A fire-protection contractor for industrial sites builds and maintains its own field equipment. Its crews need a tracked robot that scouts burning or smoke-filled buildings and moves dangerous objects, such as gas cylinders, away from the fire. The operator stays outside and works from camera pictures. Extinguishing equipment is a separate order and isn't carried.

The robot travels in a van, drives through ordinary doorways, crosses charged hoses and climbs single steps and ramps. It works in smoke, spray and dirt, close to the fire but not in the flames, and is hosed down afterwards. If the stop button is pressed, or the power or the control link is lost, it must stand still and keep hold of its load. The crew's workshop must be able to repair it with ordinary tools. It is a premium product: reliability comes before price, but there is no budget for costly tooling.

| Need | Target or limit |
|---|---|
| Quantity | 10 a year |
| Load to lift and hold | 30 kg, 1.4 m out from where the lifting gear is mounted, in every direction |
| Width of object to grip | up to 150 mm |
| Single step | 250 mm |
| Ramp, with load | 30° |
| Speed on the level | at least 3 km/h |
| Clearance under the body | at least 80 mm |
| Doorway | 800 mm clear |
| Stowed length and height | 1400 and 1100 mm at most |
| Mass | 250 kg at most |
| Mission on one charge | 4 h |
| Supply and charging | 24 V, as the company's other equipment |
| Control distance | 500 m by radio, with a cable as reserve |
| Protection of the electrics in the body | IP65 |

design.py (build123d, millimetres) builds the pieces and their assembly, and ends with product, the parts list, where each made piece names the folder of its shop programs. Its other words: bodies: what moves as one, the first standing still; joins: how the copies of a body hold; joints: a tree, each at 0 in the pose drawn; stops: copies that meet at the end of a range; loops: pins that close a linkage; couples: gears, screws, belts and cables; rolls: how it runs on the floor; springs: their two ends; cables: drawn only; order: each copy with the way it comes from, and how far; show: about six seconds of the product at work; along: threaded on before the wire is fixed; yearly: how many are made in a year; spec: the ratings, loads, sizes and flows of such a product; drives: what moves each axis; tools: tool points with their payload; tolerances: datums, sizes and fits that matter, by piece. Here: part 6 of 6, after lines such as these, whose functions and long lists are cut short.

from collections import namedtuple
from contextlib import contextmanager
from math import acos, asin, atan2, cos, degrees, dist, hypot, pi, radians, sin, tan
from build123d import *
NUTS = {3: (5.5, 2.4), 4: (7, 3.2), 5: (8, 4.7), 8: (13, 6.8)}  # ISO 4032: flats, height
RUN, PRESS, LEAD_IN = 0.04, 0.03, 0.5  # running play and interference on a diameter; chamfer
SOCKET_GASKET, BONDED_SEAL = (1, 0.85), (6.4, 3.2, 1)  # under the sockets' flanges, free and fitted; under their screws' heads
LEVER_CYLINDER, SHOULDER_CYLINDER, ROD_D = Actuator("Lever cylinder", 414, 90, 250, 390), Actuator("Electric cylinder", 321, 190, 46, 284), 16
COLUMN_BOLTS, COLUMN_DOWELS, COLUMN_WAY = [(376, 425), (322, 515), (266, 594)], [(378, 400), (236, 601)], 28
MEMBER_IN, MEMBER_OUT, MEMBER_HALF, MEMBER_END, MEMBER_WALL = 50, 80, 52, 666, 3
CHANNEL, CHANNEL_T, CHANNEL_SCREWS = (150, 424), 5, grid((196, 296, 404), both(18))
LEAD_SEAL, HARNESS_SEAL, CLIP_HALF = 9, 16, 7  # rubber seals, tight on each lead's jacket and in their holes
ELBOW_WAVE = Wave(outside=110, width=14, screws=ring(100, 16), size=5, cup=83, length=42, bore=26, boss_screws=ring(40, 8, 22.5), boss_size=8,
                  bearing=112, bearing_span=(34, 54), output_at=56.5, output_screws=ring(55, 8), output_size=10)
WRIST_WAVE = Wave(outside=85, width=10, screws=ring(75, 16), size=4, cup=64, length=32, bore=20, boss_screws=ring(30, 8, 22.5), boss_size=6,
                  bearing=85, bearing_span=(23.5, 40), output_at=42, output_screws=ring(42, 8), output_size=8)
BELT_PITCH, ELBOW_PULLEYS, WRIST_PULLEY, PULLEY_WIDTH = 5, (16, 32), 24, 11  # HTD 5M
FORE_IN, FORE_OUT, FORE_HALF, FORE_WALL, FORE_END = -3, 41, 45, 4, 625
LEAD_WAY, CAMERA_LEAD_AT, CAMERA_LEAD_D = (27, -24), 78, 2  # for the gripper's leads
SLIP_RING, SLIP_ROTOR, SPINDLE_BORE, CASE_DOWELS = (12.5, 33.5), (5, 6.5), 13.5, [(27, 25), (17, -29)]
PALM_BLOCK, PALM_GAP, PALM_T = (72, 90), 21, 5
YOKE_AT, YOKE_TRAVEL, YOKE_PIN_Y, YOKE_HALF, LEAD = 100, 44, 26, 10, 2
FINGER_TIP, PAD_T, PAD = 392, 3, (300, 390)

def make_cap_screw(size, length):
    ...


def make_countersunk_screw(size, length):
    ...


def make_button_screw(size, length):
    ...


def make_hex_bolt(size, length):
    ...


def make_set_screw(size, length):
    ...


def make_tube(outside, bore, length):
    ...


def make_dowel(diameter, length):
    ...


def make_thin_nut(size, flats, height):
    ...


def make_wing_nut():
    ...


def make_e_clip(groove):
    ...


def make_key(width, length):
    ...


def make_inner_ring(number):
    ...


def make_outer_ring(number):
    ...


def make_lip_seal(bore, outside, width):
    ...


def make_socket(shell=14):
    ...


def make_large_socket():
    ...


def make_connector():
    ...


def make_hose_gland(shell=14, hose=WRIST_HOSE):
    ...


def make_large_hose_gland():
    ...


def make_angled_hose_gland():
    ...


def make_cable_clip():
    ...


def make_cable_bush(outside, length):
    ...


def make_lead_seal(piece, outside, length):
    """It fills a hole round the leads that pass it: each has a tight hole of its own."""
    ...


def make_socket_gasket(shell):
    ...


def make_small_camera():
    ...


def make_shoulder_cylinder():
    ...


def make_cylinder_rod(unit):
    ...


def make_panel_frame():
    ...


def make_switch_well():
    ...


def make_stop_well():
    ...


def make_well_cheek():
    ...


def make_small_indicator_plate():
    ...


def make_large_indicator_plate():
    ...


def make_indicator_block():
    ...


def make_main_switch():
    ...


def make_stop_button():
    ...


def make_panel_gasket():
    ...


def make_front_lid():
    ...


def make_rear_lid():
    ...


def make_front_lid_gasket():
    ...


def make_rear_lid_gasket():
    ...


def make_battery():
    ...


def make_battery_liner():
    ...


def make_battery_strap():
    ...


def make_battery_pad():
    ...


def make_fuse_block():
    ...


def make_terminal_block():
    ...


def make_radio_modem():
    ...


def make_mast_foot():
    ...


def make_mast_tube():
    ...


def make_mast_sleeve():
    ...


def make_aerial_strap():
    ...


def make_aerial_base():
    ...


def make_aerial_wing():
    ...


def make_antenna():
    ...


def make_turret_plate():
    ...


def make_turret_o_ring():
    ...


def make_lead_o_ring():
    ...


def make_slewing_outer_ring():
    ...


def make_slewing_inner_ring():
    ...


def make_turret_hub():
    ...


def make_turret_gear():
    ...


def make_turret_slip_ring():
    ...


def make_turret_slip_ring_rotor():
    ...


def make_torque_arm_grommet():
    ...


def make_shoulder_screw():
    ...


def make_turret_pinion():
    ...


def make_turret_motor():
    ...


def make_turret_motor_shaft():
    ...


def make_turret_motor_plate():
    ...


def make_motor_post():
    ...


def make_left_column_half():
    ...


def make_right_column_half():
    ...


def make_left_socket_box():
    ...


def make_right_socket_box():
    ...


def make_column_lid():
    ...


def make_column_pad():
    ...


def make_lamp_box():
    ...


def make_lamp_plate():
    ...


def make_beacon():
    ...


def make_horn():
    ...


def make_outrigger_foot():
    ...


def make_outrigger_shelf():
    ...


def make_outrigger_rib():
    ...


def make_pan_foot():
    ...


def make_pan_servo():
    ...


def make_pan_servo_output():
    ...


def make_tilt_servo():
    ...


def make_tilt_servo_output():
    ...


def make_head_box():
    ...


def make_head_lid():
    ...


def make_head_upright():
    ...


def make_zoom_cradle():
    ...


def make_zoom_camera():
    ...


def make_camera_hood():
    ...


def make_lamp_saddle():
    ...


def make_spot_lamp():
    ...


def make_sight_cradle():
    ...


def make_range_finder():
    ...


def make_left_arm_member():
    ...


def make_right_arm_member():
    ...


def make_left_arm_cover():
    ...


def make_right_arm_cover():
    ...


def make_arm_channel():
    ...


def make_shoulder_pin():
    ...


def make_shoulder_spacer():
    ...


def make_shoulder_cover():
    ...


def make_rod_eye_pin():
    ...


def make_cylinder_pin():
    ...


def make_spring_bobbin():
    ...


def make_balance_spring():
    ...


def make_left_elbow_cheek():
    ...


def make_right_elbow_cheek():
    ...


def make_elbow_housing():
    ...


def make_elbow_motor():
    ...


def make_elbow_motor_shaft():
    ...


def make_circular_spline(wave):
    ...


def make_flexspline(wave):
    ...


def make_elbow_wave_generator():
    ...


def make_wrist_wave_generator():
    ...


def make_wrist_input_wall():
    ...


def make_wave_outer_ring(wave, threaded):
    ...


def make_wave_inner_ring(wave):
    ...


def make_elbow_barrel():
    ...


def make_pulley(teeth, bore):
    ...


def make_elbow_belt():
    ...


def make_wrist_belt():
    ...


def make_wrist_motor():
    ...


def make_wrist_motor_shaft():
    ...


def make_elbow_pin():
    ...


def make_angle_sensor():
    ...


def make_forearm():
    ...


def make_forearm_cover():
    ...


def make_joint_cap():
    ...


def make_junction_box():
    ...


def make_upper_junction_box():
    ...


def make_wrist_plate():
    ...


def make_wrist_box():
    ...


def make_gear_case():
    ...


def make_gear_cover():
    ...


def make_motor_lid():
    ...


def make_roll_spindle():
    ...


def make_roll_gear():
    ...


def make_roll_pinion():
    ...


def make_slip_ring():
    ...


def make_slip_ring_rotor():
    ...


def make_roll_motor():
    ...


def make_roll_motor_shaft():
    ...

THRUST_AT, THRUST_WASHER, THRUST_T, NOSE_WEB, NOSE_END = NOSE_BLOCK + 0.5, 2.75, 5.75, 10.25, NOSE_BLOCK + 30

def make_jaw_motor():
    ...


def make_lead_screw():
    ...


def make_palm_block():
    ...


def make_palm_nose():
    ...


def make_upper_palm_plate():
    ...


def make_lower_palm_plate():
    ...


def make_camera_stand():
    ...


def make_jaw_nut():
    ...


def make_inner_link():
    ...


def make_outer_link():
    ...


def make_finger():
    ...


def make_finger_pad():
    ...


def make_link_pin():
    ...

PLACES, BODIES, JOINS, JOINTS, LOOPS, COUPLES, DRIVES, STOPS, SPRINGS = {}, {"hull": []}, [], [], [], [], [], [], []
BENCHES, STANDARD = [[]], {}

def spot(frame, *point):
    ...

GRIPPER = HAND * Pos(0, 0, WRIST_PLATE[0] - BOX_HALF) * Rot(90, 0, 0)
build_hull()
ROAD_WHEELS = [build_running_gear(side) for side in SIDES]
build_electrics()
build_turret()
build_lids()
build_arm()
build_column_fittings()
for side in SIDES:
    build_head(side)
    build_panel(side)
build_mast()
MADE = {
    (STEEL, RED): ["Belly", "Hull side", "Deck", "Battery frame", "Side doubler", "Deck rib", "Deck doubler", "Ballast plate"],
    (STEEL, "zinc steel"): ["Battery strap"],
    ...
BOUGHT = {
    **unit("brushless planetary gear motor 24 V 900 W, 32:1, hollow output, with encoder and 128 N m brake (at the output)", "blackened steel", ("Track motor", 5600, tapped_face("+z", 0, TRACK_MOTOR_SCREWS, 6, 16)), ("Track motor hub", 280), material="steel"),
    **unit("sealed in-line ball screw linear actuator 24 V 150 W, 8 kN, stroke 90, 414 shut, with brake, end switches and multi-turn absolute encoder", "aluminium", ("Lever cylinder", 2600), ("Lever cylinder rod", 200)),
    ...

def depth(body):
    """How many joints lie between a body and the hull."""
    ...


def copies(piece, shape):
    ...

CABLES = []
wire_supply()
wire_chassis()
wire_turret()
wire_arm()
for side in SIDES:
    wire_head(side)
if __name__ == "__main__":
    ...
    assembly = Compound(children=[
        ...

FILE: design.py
        *copies("Radio modem", make_radio_modem()),  # Radio modem
        *copies("Button screw M4x10", make_button_screw(4, 10)),  # Button screw M4x10
        *copies("Nut M4", make_thin_nut(4, *NUTS[4])),  # Nut M4
        *copies("Button screw M4x6 with thread lock", make_button_screw(4, 6)),  # Button screw M4x6 with thread lock
        *copies("Fuse block", make_fuse_block()),  # Fuse block
        *copies("Button screw M4x10 with thread lock", make_button_screw(4, 10)),  # Button screw M4x10 with thread lock
        *copies("Terminal block", make_terminal_block()),  # Terminal block
        *copies("Battery liner", make_battery_liner()),  # Battery liner
        *copies("Battery", make_battery()),  # Battery
        *copies("Battery strap", make_battery_strap()),  # Battery strap
        *copies("Battery pad", make_battery_pad()),  # Battery pad
        *copies("Button screw M5x8 with thread lock", make_button_screw(5, 8)),  # Button screw M5x8 with thread lock
        *copies("Turret O-ring", make_turret_o_ring()),  # Turret O-ring
        *copies("Lead O-ring", make_lead_o_ring()),  # Lead O-ring
        *copies("Turret plate", make_turret_plate()),  # Turret plate
        *copies("Cable bush 7x22", make_cable_bush(7, 22)),  # Cable bush 7x22
        *copies("Small camera", make_small_camera()),  # Small camera
        *copies("Countersunk screw M4x25", make_countersunk_screw(4, 25)),  # Countersunk screw M4x25
        *copies("Turret seal", make_lip_seal(110, 130, 12)),  # Turret seal
        *copies("Right column half", make_right_column_half()),  # Right column half
        *copies("Dowel 8x30", make_dowel(8, 30)),  # Dowel 8x30
        *copies("Left column half", make_left_column_half()),  # Left column half
        *copies("Cap screw M6x45 with thread lock", make_cap_screw(6, 45)),  # Cap screw M6x45 with thread lock
        *copies("Turret hub", make_turret_hub()),  # Turret hub
        *copies("Bearing 6806 outer ring", make_outer_ring(6806)),  # Bearing 6806 outer ring
        *copies("Bearing 6806 inner ring", make_inner_ring(6806)),  # Bearing 6806 inner ring
        *copies("Slewing outer ring", make_slewing_outer_ring()),  # Slewing outer ring
        *copies("Slewing inner ring", make_slewing_inner_ring()),  # Slewing inner ring
        *copies("Cap screw M5x25 with thread lock", make_cap_screw(5, 25)),  # Cap screw M5x25 with thread lock
        *copies("Turret gear", make_turret_gear()),  # Turret gear
        *copies("Cap screw M5x45 with thread lock", make_cap_screw(5, 45)),  # Cap screw M5x45 with thread lock
        *copies("Motor post", make_motor_post()),  # Motor post
        *copies("Turret motor plate", make_turret_motor_plate()),  # Turret motor plate
        *copies("Turret motor", make_turret_motor()),  # Turret motor
        *copies("Turret motor shaft", make_turret_motor_shaft()),  # Turret motor shaft
        *copies("Key 5x40", make_key(5, 40)),  # Key 5x40
        *copies("Button screw M5x20 with thread lock", make_button_screw(5, 20)),  # Button screw M5x20 with thread lock
        *copies("Turret pinion", make_turret_pinion()),  # Turret pinion
        *copies("Cap screw M8x70 with thread lock", make_cap_screw(8, 70)),  # Cap screw M8x70 with thread lock
        *copies("Turret slip ring", make_turret_slip_ring()),  # Turret slip ring
        *copies("Turret slip ring rotor", make_turret_slip_ring_rotor()),  # Turret slip ring rotor
        *copies("Torque arm grommet", make_torque_arm_grommet()),  # Torque arm grommet
        *copies("Cap screw M4x10 with thread lock", make_cap_screw(4, 10)),  # Cap screw M4x10 with thread lock
        *copies("Shoulder screw with thread lock", make_shoulder_screw()),  # Shoulder screw with thread lock
        *copies("Washer M8", make_tube(16, 8.4, 1.6)),  # Washer M8
        *copies("Hex bolt M8x30 with thread lock", make_hex_bolt(8, 30)),  # Hex bolt M8x30 with thread lock
        *copies("Front lid gasket", make_front_lid_gasket()),  # Front lid gasket
        *copies("Front lid", make_front_lid()),  # Front lid
        *copies("Wing nut", make_wing_nut()),  # Wing nut
        *copies("Rear lid gasket", make_rear_lid_gasket()),  # Rear lid gasket
        *copies("Rear lid", make_rear_lid()),  # Rear lid
        *copies("Right elbow cheek", make_right_elbow_cheek()),  # Right elbow cheek
        *copies("Bearing 6800 outer ring", make_outer_ring(6800)),  # Bearing 6800 outer ring
        *copies("Bearing 6800 inner ring", make_inner_ring(6800)),  # Bearing 6800 inner ring
        *copies("Elbow wave generator", make_elbow_wave_generator()),  # Elbow wave generator
        *copies("Elbow circular spline", make_circular_spline(ELBOW_WAVE)),  # Elbow circular spline
        *copies("Elbow barrel", make_elbow_barrel()),  # Elbow barrel
        *copies("Elbow bearing outer ring", make_wave_outer_ring(ELBOW_WAVE, False)),  # Elbow bearing outer ring
        *copies("Elbow bearing inner ring", make_wave_inner_ring(ELBOW_WAVE)),  # Elbow bearing inner ring
        *copies("Elbow flexspline", make_flexspline(ELBOW_WAVE)),  # Elbow flexspline
        *copies("Cap screw M8x16 with thread lock", make_cap_screw(8, 16)),  # Cap screw M8x16 with thread lock
        *copies("Cap screw M5x55 with thread lock", make_cap_screw(5, 55)),  # Cap screw M5x55 with thread lock
        *copies("Cable clip", make_cable_clip()),  # Cable clip
        *copies("Button screw M4x8", make_button_screw(4, 8)),  # Button screw M4x8
        *copies("Elbow motor", make_elbow_motor()),  # Elbow motor
        *copies("Elbow motor shaft", make_elbow_motor_shaft()),  # Elbow motor shaft
        *copies("Thick washer M4", make_tube(12, 4.3, 1.6)),  # Thick washer M4
        *copies("Button screw M4x16", make_button_screw(4, 16)),  # Button screw M4x16
        *copies("Elbow housing", make_elbow_housing()),  # Elbow housing
        *copies("Countersunk screw M6x20 with thread lock", make_countersunk_screw(6, 20)),  # Countersunk screw M6x20 with thread lock
        *copies("Pulley 16", make_pulley(ELBOW_PULLEYS[0], 8)),  # Pulley 16
        *copies("Set screw M3x6 with thread lock", make_set_screw(3, 6)),  # Set screw M3x6 with thread lock
        *copies("Pulley 32", make_pulley(ELBOW_PULLEYS[1], 10)),  # Pulley 32
        *copies("Elbow belt", make_elbow_belt()),  # Elbow belt
        *copies("Forearm", make_forearm()),  # Forearm
        *copies("Forearm seal", make_lead_seal("Forearm seal", HARNESS_SEAL, FORE_WALL + 2)),  # Forearm seal
        *copies("Wrist bearing outer ring", make_wave_outer_ring(WRIST_WAVE, True)),  # Wrist bearing outer ring
        *copies("Wrist bearing inner ring", make_wave_inner_ring(WRIST_WAVE)),  # Wrist bearing inner ring
        *copies("Wrist flexspline", make_flexspline(WRIST_WAVE)),  # Wrist flexspline
        *copies("Cap screw M6x12 with thread lock", make_cap_screw(6, 12)),  # Cap screw M6x12 with thread lock
        *copies("Wrist circular spline", make_circular_spline(WRIST_WAVE)),  # Wrist circular spline
        *copies("Wrist input wall", make_wrist_input_wall()),  # Wrist input wall
        *copies("Wrist wave generator", make_wrist_wave_generator()),  # Wrist wave generator
        *copies("Bearing 688 outer ring", make_outer_ring(688)),  # Bearing 688 outer ring
        *copies("Bearing 688 inner ring", make_inner_ring(688)),  # Bearing 688 inner ring
        *copies("Pulley 24", make_pulley(WRIST_PULLEY, 10)),  # Pulley 24
        *copies("Countersunk screw M4x35 with thread lock", make_countersunk_screw(4, 35)),  # Countersunk screw M4x35 with thread lock
        *copies("Wrist motor", make_wrist_motor()),  # Wrist motor
        *copies("Wrist motor shaft", make_wrist_motor_shaft()),  # Wrist motor shaft
        *copies("Button screw M4x12", make_button_screw(4, 12)),  # Button screw M4x12
        *copies("Wrist belt", make_wrist_belt()),  # Wrist belt
        *copies("Elbow pin", make_elbow_pin()),  # Elbow pin
        *copies("Cap screw M10x25 with thread lock", make_cap_screw(10, 25)),  # Cap screw M10x25 with thread lock
        *copies("Sensor magnet", make_tube(6, 0, 3)),  # Sensor magnet
        *copies("Forearm cover", make_forearm_cover()),  # Forearm cover
        *copies("Countersunk screw M5x12", make_countersunk_screw(5, 12)),  # Countersunk screw M5x12

        *copies("Joint cap", make_joint_cap()),  # Joint cap
        *copies("Cap screw M4x10", make_cap_screw(4, 10)),  # Cap screw M4x10
        *copies("Junction box", make_junction_box()),  # Junction box
        *copies("Hose gland", make_hose_gland()),  # Hose gland
        *copies("Socket", make_socket()),  # Socket
        *copies("Wrist plate", make_wrist_plate()),  # Wrist plate
        *copies("Wrist box", make_wrist_box()),  # Wrist box
        *copies("Bearing 6808 outer ring", make_outer_ring(6808)),  # Bearing 6808 outer ring
        *copies("Bearing 6808 inner ring", make_inner_ring(6808)),  # Bearing 6808 inner ring
        *copies("Bearing 6805 outer ring", make_outer_ring(6805)),  # Bearing 6805 outer ring
        *copies("Bearing 6805 inner ring", make_inner_ring(6805)),  # Bearing 6805 inner ring
        *copies("Roll spindle", make_roll_spindle()),  # Roll spindle
        *copies("Key 5x16", make_key(5, 16)),  # Key 5x16
        *copies("Roll gear", make_roll_gear()),  # Roll gear
        *copies("Roll motor", make_roll_motor()),  # Roll motor
        *copies("Roll motor shaft", make_roll_motor_shaft()),  # Roll motor shaft
        *copies("Countersunk screw M4x12", make_countersunk_screw(4, 12)),  # Countersunk screw M4x12
        *copies("Roll pinion", make_roll_pinion()),  # Roll pinion
        *copies("Rotor bush", make_tube(SPINDLE_BORE, SLIP_ROTOR[0], SLIP_ROTOR[1] - 0.5)),  # Rotor bush
        *copies("Dowel 4x10", make_dowel(4, 10)),  # Dowel 4x10
        *copies("Gear case", make_gear_case()),  # Gear case
        *copies("Slip ring", make_slip_ring()),  # Slip ring
        *copies("Slip ring rotor", make_slip_ring_rotor()),  # Slip ring rotor
        *copies("Gear cover", make_gear_cover()),  # Gear cover
        *copies("Countersunk screw M4x45", make_countersunk_screw(4, 45)),  # Countersunk screw M4x45
        *copies("Motor lid", make_motor_lid()),  # Motor lid
        *copies("Button screw M4x35", make_button_screw(4, 35)),  # Button screw M4x35
        *copies("Palm block", make_palm_block()),  # Palm block
        *copies("Jaw motor", make_jaw_motor()),  # Jaw motor
        *copies("Lead screw", make_lead_screw()),  # Lead screw
        *copies("Cap screw M3x12", make_cap_screw(3, 12)),  # Cap screw M3x12
        *copies("Cap screw M5x20", make_cap_screw(5, 20)),  # Cap screw M5x20
        *copies("Jaw nut", make_jaw_nut()),  # Jaw nut
        *copies("Thrust shaft washer", make_tube(21, 8, THRUST_WASHER)),  # Thrust shaft washer
        *copies("Thrust cage and washer", make_tube(21, 8.2, 2.97)),  # Thrust cage and washer
        *copies("Palm nose", make_palm_nose()),  # Palm nose
        *copies("Lower palm plate", make_lower_palm_plate()),  # Lower palm plate
        *copies("Lock nut M8", make_thin_nut(8, 13, 9.2)),  # Lock nut M8
        *copies("Outer link", make_outer_link()),  # Outer link
        *copies("Crank dowel", make_tube(8, 0, 40)),  # Crank dowel
        *copies("Inner link", make_inner_link()),  # Inner link
        *copies("Upper palm plate", make_upper_palm_plate()),  # Upper palm plate
        *copies("Cable bush 5.5x5", make_tube(5.5, CAMERA_LEAD_D, PALM_T)),  # Cable bush 5.5x5
        *copies("Camera stand", make_camera_stand()),  # Camera stand
        *copies("Finger", make_finger()),  # Finger
        *copies("Finger pad", make_finger_pad()),  # Finger pad
        *copies("Link pin", make_link_pin()),  # Link pin
        *copies("E-clip 6", make_e_clip(6)),  # E-clip 6
        *copies("Dowel 6x16", make_dowel(6, 16)),  # Dowel 6x16
        *copies("Button screw M6x16 with thread lock", make_button_screw(6, 16)),  # Button screw M6x16 with thread lock
        *copies("Left elbow cheek", make_left_elbow_cheek()),  # Left elbow cheek
        *copies("Dowel 8x20", make_dowel(8, 20)),  # Dowel 8x20
        *copies("Electric cylinder", make_shoulder_cylinder()),  # Electric cylinder
        *copies("Electric cylinder rod", make_cylinder_rod(SHOULDER_CYLINDER)),  # Electric cylinder rod
        *copies("Cylinder pin", make_cylinder_pin()),  # Cylinder pin
        *copies("Arm channel", make_arm_channel()),  # Arm channel
        *copies("Right arm member", make_right_arm_member()),  # Right arm member
        *copies("Cap screw M6x30 with thread lock", make_cap_screw(6, 30)),  # Cap screw M6x30 with thread lock
        *copies("Cap screw M5x35 with thread lock", make_cap_screw(5, 35)),  # Cap screw M5x35 with thread lock
        *copies("Left arm member", make_left_arm_member()),  # Left arm member
        *copies("Harness seal", make_lead_seal("Harness seal", HARNESS_SEAL, MEMBER_WALL + CHANNEL_T)),  # Harness seal
        *copies("Lead seal", make_tube(LEAD_SEAL, 5, 6)),  # Lead seal
        *copies("Left arm cover", make_left_arm_cover()),  # Left arm cover
        *copies("Upper junction box", make_upper_junction_box()),  # Upper junction box
        *copies("Right arm cover", make_right_arm_cover()),  # Right arm cover
        *copies("Angled hose gland", make_angled_hose_gland()),  # Angled hose gland
        *copies("Large hose gland", make_large_hose_gland()),  # Large hose gland
        *copies("Angle sensor", make_angle_sensor()),  # Angle sensor
        *copies("Cap screw M4x20", make_cap_screw(4, 20)),  # Cap screw M4x20
        *copies("Shoulder pin", make_shoulder_pin()),  # Shoulder pin
        *copies("Shoulder spacer", make_shoulder_spacer()),  # Shoulder spacer
        *copies("Shoulder cover", make_shoulder_cover()),  # Shoulder cover
        *copies("Rod eye pin", make_rod_eye_pin()),  # Rod eye pin
        *copies("Set screw M6x10 with thread lock", make_set_screw(6, 10)),  # Set screw M6x10 with thread lock
        *copies("Balance spring", make_balance_spring()),  # Balance spring
        *copies("Spring bobbin", make_spring_bobbin()),  # Spring bobbin
        *copies("Hex bolt M8x35 with thread lock", make_hex_bolt(8, 35)),  # Hex bolt M8x35 with thread lock
        *copies("Button screw M6x10 with thread lock", make_button_screw(6, 10)),  # Button screw M6x10 with thread lock
        *copies("Column lid", make_column_lid()),  # Column lid
        *copies("Column pad", make_column_pad()),  # Column pad
        *copies("Lamp box", make_lamp_box()),  # Lamp box
        *copies("Cap screw M4x45", make_cap_screw(4, 45)),  # Cap screw M4x45
        *copies("Cap screw M4x25", make_cap_screw(4, 25)),  # Cap screw M4x25
        *copies("Lamp plate", make_lamp_plate()),  # Lamp plate
        *copies("Beacon", make_beacon()),  # Beacon
        *copies("Horn", make_horn()),  # Horn
        *copies("Column potting", make_lead_seal("Column potting", COLUMN_WAY - RUN, 16)),  # Column potting
        *copies("Left socket box", make_left_socket_box()),  # Left socket box
        *copies("Cap screw M4x14", make_cap_screw(4, 14)),  # Cap screw M4x14
        *copies("Connector", make_connector()),  # Connector
        *copies("Cable bush 28x16", make_cable_bush(28, 16)),  # Cable bush 28x16
        *copies("Right socket box", make_right_socket_box()),  # Right socket box
        *copies("Outrigger foot", make_outrigger_foot()),  # Outrigger foot
        *copies("Outrigger shelf", make_outrigger_shelf()),  # Outrigger shelf
        *copies("Outrigger rib", make_outrigger_rib()),  # Outrigger rib
        *copies("Pan foot", make_pan_foot()),  # Pan foot
        *copies("Head box", make_head_box()),  # Head box
        *copies("Cable bush 10.5x9", make_cable_bush(10.5, 9)),  # Cable bush 10.5x9
        *copies("Pan servo", make_pan_servo()),  # Pan servo
        *copies("Pan servo output", make_pan_servo_output()),  # Pan servo output
        *copies("Head lid", make_head_lid()),  # Head lid
        *copies("Countersunk screw M3x12", make_countersunk_screw(3, 12)),  # Countersunk screw M3x12
        *copies("Head upright", make_head_upright()),  # Head upright
        *copies("Countersunk screw M4x35", make_countersunk_screw(4, 35)),  # Countersunk screw M4x35
        *copies("Tilt servo", make_tilt_servo()),  # Tilt servo
        *copies("Tilt servo output", make_tilt_servo_output()),  # Tilt servo output
        *copies("Sight cradle", make_sight_cradle()),  # Sight cradle
        *copies("Range finder", make_range_finder()),  # Range finder
        *copies("Cap screw M4x40", make_cap_screw(4, 40)),  # Cap screw M4x40
        *copies("Panel gasket", make_panel_gasket()),  # Panel gasket
        *copies("Panel frame", make_panel_frame()),  # Panel frame
        *copies("Stop well", make_stop_well()),  # Stop well
        *copies("Well cheek", make_well_cheek()),  # Well cheek
        *copies("Large indicator plate", make_large_indicator_plate()),  # Large indicator plate
        *copies("Indicator block", make_indicator_block()),  # Indicator block
        *copies("Socket gasket", make_socket_gasket(14)),  # Socket gasket
        *copies("Bonded seal M3", make_tube(*BONDED_SEAL)),  # Bonded seal M3
        *copies("Button screw M3x10 with thread lock", make_button_screw(3, 10)),  # Button screw M3x10 with thread lock
        *copies("Nut M3", make_thin_nut(3, *NUTS[3])),  # Nut M3
        *copies("Large socket gasket", make_socket_gasket(22)),  # Large socket gasket
        *copies("Large socket", make_large_socket()),  # Large socket
        *copies("Stop button", make_stop_button()),  # Stop button
        *copies("Panel nut", make_thin_nut(12, 18, 6)),  # Panel nut
        *copies("Button screw M5x12 with thread lock", make_button_screw(5, 12)),  # Button screw M5x12 with thread lock
        *copies("Zoom cradle", make_zoom_cradle()),  # Zoom cradle
        *copies("Zoom camera", make_zoom_camera()),  # Zoom camera
        *copies("Button screw M5x10", make_button_screw(5, 10)),  # Button screw M5x10
        *copies("Camera hood", make_camera_hood()),  # Camera hood
        *copies("Lamp saddle", make_lamp_saddle()),  # Lamp saddle
        *copies("Cap screw M4x16", make_cap_screw(4, 16)),  # Cap screw M4x16
        *copies("Spot lamp", make_spot_lamp()),  # Spot lamp
        *copies("Set screw M4x4 with thread lock", make_set_screw(4, 4)),  # Set screw M4x4 with thread lock
        *copies("Switch well", make_switch_well()),  # Switch well
        *copies("Small indicator plate", make_small_indicator_plate()),  # Small indicator plate
        *copies("Main switch", make_main_switch()),  # Main switch
        *copies("Switch nut", make_thin_nut(6, 10, 3.2)),  # Switch nut
        *copies("Mast foot", make_mast_foot()),  # Mast foot
        *copies("Cap screw M6x20 with thread lock", make_cap_screw(6, 20)),  # Cap screw M6x20 with thread lock
        *copies("Mast tube", make_mast_tube()),  # Mast tube
        *copies("Set screw M6x8 with thread lock", make_set_screw(6, 8)),  # Set screw M6x8 with thread lock
        *copies("Mast sleeve", make_mast_sleeve()),  # Mast sleeve
        *copies("Aerial base", make_aerial_base()),  # Aerial base
        *copies("Button screw M4x12 with nylon patch", make_button_screw(4, 12)),  # Button screw M4x12 with nylon patch
        *copies("Antenna", make_antenna()),  # Antenna
        *copies("Aerial strap", make_aerial_strap()),  # Aerial strap
        *copies("Aerial wing", make_aerial_wing()),  # Aerial wing
    ])

product = {
    "name": "Tracked reconnaissance and firefighting robot",
    "yearly": 10,
    "pieces": {**{piece: {"folder": piece.lower().replace(" ", "_").replace("-", "_"), "material": material, "finish": finish} for (material, finish), pieces in MADE.items() for piece in pieces}, **BOUGHT},
    "bodies": BODIES,
    # Flanges and covers that meet metal to metal are bedded in sealant as well as screwed; that is not listed
    "joins": JOINS,
    "joints": sorted(JOINTS, key=lambda joint: depth(joint["moves"])),
    # The dowels' holes go right through the first piece, and are reamed with the pair screwed together
    "tolerances": {"together": [
        ["Left column half", "Right column half"], ["Left arm member", "Left elbow cheek"], ["Right arm member", "Right elbow cheek"], ["Wrist plate", "Wrist box"], ["Roll spindle", "Palm block"], ["Gear case", "Wrist box"],
    ]},
    "stops": STOPS,
    "loops": LOOPS,
    "couples": COUPLES,
    "rolls": {"along": [0, -1, 0], "wheels": ROAD_WHEELS, "driven_by": ROAD_WHEELS[0][0]},
    "springs": SPRINGS,
    # Supply rails; each cable holds both poles, but for the single leads from the batteries to the controllers
    #   24 V battery, two 12 V 45 Ah in series, behind the 100 A main fuse: the contactor, and by blade fuses the control board (5 A) and the charging socket (10 A)
    #   24 V drives, behind the contactor: two track controllers (45 A each, 80 A for seconds; 10 mm2 a phase to the motor) and, by blade fuses,
    #     four axis boards (15 A each) and the pan and tilt servos (5 A; they draw 1.7); the chopper holds this rail under 30 V while loads drive the motors
    #   24 V services from the control board, behind the main switch, 3 A: modem 1.25, coils of contactor and safety relay 0.5, beacon and horn 0.25, logic and lamps 0.2
    #   12 V from the modem, 2 A: cameras, spot lamp, range finder (1.4 together); 5 V on each board, 0.5 A: logic, the elbow's angle sensor and the tilt sensor
    # Drivers and inputs; each motor's cable also holds the cores of its brake and of its absolute encoder (24 V, SSI over RS-422), so no axis needs homing
    #   track motors: their controllers
    #   axis board 1: right lever (6.3 A at full power) and jaws (2.5 A); 2: turret and elbow (4.2 A each), and the elbow's angle sensor
    #   axis board 3: left lever (6.3 A) and wrist (2.9 A); 4: shoulder (6.3 A) and roll (1 A); with brakes and at peak force a board draws 13.2 A at most
    #   heads: seven cores in each white lead, from the terminal block: 24 V drives, 12 V, minus, CAN from the control board, video to the modem
    #   beacon and horn: control board, by the terminal block; deck and gripper cameras, antenna and small sockets: modem
    #   stop button: in series with the coils of the contactor and of the safety relay. The contactor cuts all fourteen drives off the battery;
    #     the relay has a contact in the feed of the brakes and the bridge enables of each axis board and each track controller,
    #     so the brakes fall in without firmware, even while generating motors keep the rail alive
    # The turret's slip ring has a way for each core and screen of the eleven leads, which end on both sides of it
    #   6 of 10 A: motors of shoulder, elbow and wrist (7.6, 7.3 and 5.5 A at their peaks); 8 of 5 A: motors of jaws and roll, the heads' 24 V and minus
    #   64 of 2 A: brakes 8, encoders 30, their screens 5, angle sensor 3, gripper camera 4, the heads' 12 V, CAN and video 10, beacon and horn 4
    "cables": CABLES,
    "drives": DRIVES,
    # Load chart, which the controller keeps from the axes' angles and currents; the robot tips at 1.25 times these loads or more
    #   ahead, over the nose: 30 kg out to 1400 from the turret's axis, 26 kg at the full 1550
    #   to the sides: 30 kg at any reach; to the rear: 30 kg out to 1450
    #   this is for level ground; from a slope of 12 degrees on, by the tilt sensor, the turret's brake stays on
    # The shoulder is asked 650 N m at most, of which its springs carry 150. A level forearm holds 24 kg lastingly;
    # 30 kg ask 335 N m of the elbow there, and up to 30 of the roll: lifts that stay under their peaks, after which the brakes hold
    "tools": [{"on": "Finger-1", "at": spot(GRIPPER, sum(PAD) / 2, PAD_T, 0), "payload_kg": 30}],
    "order": BENCHES[0],
    "show": [
        {"move": {"left track": 360, "right track": 360, "left pan": 40, "right pan": -40}, "seconds": 1.2},
        {"move": {"turret": -180, "elbow": -70, "jaws": YOKE_TRAVEL, "left lever": -1, "right lever": -1}, "seconds": 1.5},
        {"move": {"shoulder": -28, "elbow": -175, "wrist": -27, "left tilt": 20, "right tilt": 30}, "seconds": 1.3},
        {"move": {"jaws": 12}, "seconds": 0.6},
        {"move": {"shoulder": 10, "elbow": -150, "wrist": -35, "gripper roll": 90}, "seconds": 1.4},
    ],
    # The mean draw is an estimate: driving 113 W, arm 45, electronics 65, so 223 in all, 14 more than the watts below; the batteries give 860 Wh in four hours, so they last 3.9. IP65 is the hull's
    "spec": {"grams": 249000, "size": [None, 650, None], "volts": 24, "watts": 209, "run_hours": 4, "ip": 65, "use": "vehicle, outdoor"},
}
